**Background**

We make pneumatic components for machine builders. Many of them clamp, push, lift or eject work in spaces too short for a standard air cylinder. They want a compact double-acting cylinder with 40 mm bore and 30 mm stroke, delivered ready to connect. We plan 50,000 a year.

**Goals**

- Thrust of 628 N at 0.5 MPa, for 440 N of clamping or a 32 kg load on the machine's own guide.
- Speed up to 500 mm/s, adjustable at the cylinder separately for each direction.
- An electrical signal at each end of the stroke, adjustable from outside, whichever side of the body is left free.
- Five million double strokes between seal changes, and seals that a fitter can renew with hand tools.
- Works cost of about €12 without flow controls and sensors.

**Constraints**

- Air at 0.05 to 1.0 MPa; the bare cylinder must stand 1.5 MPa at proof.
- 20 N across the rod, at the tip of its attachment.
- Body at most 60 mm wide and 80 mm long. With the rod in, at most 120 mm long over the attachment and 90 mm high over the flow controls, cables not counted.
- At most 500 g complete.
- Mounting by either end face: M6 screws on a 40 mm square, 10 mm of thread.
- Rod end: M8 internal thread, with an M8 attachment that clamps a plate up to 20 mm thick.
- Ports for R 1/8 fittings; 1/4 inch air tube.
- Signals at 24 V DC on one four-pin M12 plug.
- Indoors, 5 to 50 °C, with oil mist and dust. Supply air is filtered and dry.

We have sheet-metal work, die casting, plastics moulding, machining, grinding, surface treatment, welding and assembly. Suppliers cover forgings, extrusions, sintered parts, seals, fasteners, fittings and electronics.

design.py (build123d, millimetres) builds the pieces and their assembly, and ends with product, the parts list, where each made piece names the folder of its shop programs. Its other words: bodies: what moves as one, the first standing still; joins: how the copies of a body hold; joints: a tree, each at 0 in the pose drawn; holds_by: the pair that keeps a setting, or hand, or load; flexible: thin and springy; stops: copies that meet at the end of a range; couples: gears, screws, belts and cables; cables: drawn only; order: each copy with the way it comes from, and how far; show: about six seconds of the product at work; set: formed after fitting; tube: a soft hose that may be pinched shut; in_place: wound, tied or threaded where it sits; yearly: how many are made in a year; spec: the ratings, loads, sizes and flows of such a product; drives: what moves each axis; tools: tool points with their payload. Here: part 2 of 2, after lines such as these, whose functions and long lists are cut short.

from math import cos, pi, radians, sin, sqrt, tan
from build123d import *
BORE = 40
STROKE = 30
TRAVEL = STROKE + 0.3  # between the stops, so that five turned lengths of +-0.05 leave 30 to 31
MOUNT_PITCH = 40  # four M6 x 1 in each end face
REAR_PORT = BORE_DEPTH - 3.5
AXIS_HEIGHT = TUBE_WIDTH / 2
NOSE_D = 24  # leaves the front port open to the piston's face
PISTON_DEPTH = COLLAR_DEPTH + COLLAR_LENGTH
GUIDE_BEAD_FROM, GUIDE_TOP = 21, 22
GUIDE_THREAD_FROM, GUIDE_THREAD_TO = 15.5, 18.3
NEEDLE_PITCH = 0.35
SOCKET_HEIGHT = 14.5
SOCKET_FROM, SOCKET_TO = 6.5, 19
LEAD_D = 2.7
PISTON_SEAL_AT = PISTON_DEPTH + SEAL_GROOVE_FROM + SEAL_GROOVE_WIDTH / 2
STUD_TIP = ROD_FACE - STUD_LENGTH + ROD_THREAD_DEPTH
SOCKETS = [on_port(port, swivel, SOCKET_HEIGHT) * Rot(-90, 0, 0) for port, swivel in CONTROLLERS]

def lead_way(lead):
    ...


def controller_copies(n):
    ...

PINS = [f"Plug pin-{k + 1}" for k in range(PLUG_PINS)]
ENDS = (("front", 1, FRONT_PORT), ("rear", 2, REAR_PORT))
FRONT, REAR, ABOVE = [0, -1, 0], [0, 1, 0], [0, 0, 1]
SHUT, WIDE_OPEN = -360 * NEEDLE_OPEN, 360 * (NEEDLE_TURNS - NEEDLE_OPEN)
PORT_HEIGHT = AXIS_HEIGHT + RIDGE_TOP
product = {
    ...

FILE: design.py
    "joints": [
        {"name": "stroke", "type": "slide", "on": "tube", "moves": "piston seal", "at": [0, PISTON_SEAL_AT, AXIS_HEIGHT], "axis": FRONT, "range": [-TRAVEL, 0]},
        {"name": "rod spin", "type": "hinge", "on": "piston seal", "moves": "rod", "at": [0, PISTON_SEAL_AT, AXIS_HEIGHT], "axis": FRONT, "holds_by": ["Piston seal-1", "Piston-1"]},
        *[{"name": f"{end} swivel", "type": "hinge", "on": "tube", "moves": f"{end} elbow", "at": [0, port, PORT_HEIGHT + SOCKET_HEIGHT], "axis": ABOVE,
           "holds_by": [f"Swivel seal-{2 * n}", f"Elbow-{n}"]} for end, n, port in ENDS],
        *[{"name": f"{end} throttle", "type": "hinge", "on": "tube", "moves": f"{end} knob", "at": [0, port, PORT_HEIGHT + GUIDE_BEAD_FROM], "axis": ABOVE,
           "range": [SHUT, WIDE_OPEN], "holds_by": [f"Needle seal-{n}", f"Needle guide-{n}"]} for end, n, port in ENDS],
        *[{"name": f"{end} needle screw", "type": "screw", "on": "tube", "moves": f"{end} needle", "at": [0, port, PORT_HEIGHT + GUIDE_THREAD_TO], "axis": ABOVE,
           "pitch": NEEDLE_PITCH, "range": [SHUT, WIDE_OPEN]} for end, n, port in ENDS],
    ],
    # The knob turns the needle by two flats, which slide as the needle rises
    "couples": [{"follows": f"{end} needle screw", "drive": f"{end} throttle", "ratio": 1, "between": [f"Needle-{n}", f"Knob-{n}"]} for end, n, _ in ENDS],
    "stops": [
        {"joint": "stroke", "at": 0, "between": ["Piston-1", "Collar-1"]},
        {"joint": "stroke", "at": -TRAVEL, "between": ["Piston-1", "Cylinder tube-1"]},
        *[{"joint": f"{end} needle screw", "at": SHUT, "between": [f"Needle-{n}", f"Needle guide-{n}"]} for end, n, _ in ENDS],
        *[{"joint": f"{end} needle screw", "at": WIDE_OPEN, "between": [f"Needle-{n}", f"Knob-{n}"]} for end, n, _ in ENDS],
    ],
    # Thrust at 0.5 and 1.0 MPa; the pull is 528 and 1056 N.
    "drives": [{"joint": "stroke", "by": ["Cylinder tube-1", "Piston seal-1"], "rated": 628, "peak": 1256, "speed": 500}],
    # Payload and top speed don't hold together: there is no bumper or cushion, and each stop takes 0.26 J. Set the speed controllers so that
    # 32 kg arrives at 125 mm/s at most, 13 kg at 195 and 1.9 kg at 500; anything faster needs the machine's own stop or shock absorber.
    # The payload is pushed or lifted along the rod, and runs on the machine's own guide: the collar has no bush, and bears 20 N across the rod.
    "tools": [{"on": "Stud-1", "at": [0, STUD_TIP, AXIS_HEIGHT], "payload_kg": 32}],
    # Air: 0.05 to 1.0 MPa from the machine's five-port valve, through 1/4 inch tube and a speed controller at each port; its dump valve is the stop.
    # One rail: 24 V DC from the machine's controller, 10 mA a switch and 40 mA of load, on pins 1 (plus) and 3 (minus) of the one plug, where both leads join.
    # Switch-1 (rod out) reports on pin 4, Switch-2 (rod in) on pin 2. There is no motor, brake or fan.
    "cables": [{"d": LEAD_D, "finish": "#3a3c38 plastic", "through": lead_way(lead)} for lead in (0, 1)],
    # Bore, rod and seals go together greased
    "order": [
        {"put": ["Cylinder tube-1"]},
        {"group": "piston and rod", "steps": [
            {"put": ["Piston-1"]},
            {"put": ["Piston rod-1"], "from": FRONT, "travel": 12},
            {"put": ["Magnet-1"], "from": FRONT, "travel": 65},
            {"put": ["Piston seal-1"], "from": REAR, "travel": 12},
        ]},
        {"put": ["@piston and rod"], "from": FRONT, "travel": 40},
        {"group": "collar", "steps": [
            {"put": ["Collar-1"]},
            {"put": ["Rod seal-1"], "from": FRONT, "travel": 10},
            {"put": ["Tube gasket-1"], "from": REAR, "travel": 15},
        ]},
        {"put": ["@collar"], "from": FRONT, "travel": 60},
        {"put": ["Retaining ring-1"], "from": FRONT, "travel": 45},
        {"put": ["Stud-1"], "from": FRONT, "travel": 18},
        {"put": ["Lock nut-1"], "from": FRONT, "travel": 35},
        {"put": ["Clamp nut-1"], "from": FRONT, "travel": 30},
        *[{"put": controller_copies(n), "from": ABOVE, "travel": 35} for n in (1, 2)],
        *[{"put": [f"Switch-{n}", f"Switch board-{n}", f"Switch lamp-{n}", f"Switch screw-{n}"], "from": REAR, "travel": 60} for n in (1, 2)],
        {"put": ["Plug body-1", "Plug coupling-1", *PINS], "from": ABOVE, "travel": 90},  # it comes on the switches' leads
        *[{"put": [f"Lead clip-{n}"], "from": ABOVE, "travel": 30} for n in (1, 2)],
        {"put": ["Cable tie-1"], "in_place": "tied"},
        {"put": ["Lead tag-1"], "in_place": "wound"},  # folded round the lead and stuck to itself
    ],
    "show": [
        {"move": {"front swivel": -90, "rear swivel": 90}, "seconds": 0.8},
        {"move": {"front throttle": 360, "rear throttle": 360}, "seconds": 0.8},
        {"move": {"stroke": -TRAVEL}, "seconds": 0.9},
        {"move": {"stroke": 0}, "seconds": 0.9},
        {"move": {"stroke": -TRAVEL}, "seconds": 0.4},
        {"move": {"stroke": 0}, "seconds": 0.4},
        {"move": {"rod spin": 180}, "seconds": 0.8},
        {"move": {"rod spin": 0, "front swivel": 0, "rear swivel": 0, "front throttle": 0, "rear throttle": 0}, "seconds": 1},
    ],
    "spec": {
        "grams": 470,  # an estimate: about 390 bare, and 80 for controllers, stud, nuts and switches
        "volts": 24,
        "work": [{"drive": "stroke", "by": "fluid", "out": "stroke", "travel": STROKE, "newtons": 440, "rated": 628}],
        "loads": [
            {"in": "Cylinder tube-1", "bar": 10},
            {"on": "Stud-1", "newtons": 1900, "way": FRONT, "at": [0, STUD_TIP, AXIS_HEIGHT]},  # thrust at proof pressure
            {"on": "Stud-1", "newtons": 8500, "way": FRONT, "at": [0, STUD_TIP, AXIS_HEIGHT]},  # full thrust and a blow of 0.26 J on a stop of about 100 kN/mm
            {"on": "Stud-1", "newtons": 20, "at": [0, STUD_TIP, AXIS_HEIGHT]},  # the side load allowed, an estimate
        ],
        "mates": [["Cylinder tube-1", "M6"], ["Cylinder tube-1", f"holes {MOUNT_PITCH}"], ["Cylinder tube-1", "G1/8"], ["Piston rod-1", "M8"]],  # the ports are Rp 1/8, which has the sizes of G1/8
        "flows": [
            {"of": "air", "bar": 10, "in": list((SOCKETS[0] * Pos(0, 0, SOCKET_FROM + 3)).position), "out": [0, PISTON_DEPTH - 3, AXIS_HEIGHT + (NOSE_D + BORE) / 4], "bore": 2},
            {"of": "air", "bar": 10, "in": list((SOCKETS[1] * Pos(0, 0, SOCKET_FROM + 3)).position), "out": [0, REAR_PORT, AXIS_HEIGHT], "bore": 2},
        ],
    },
}
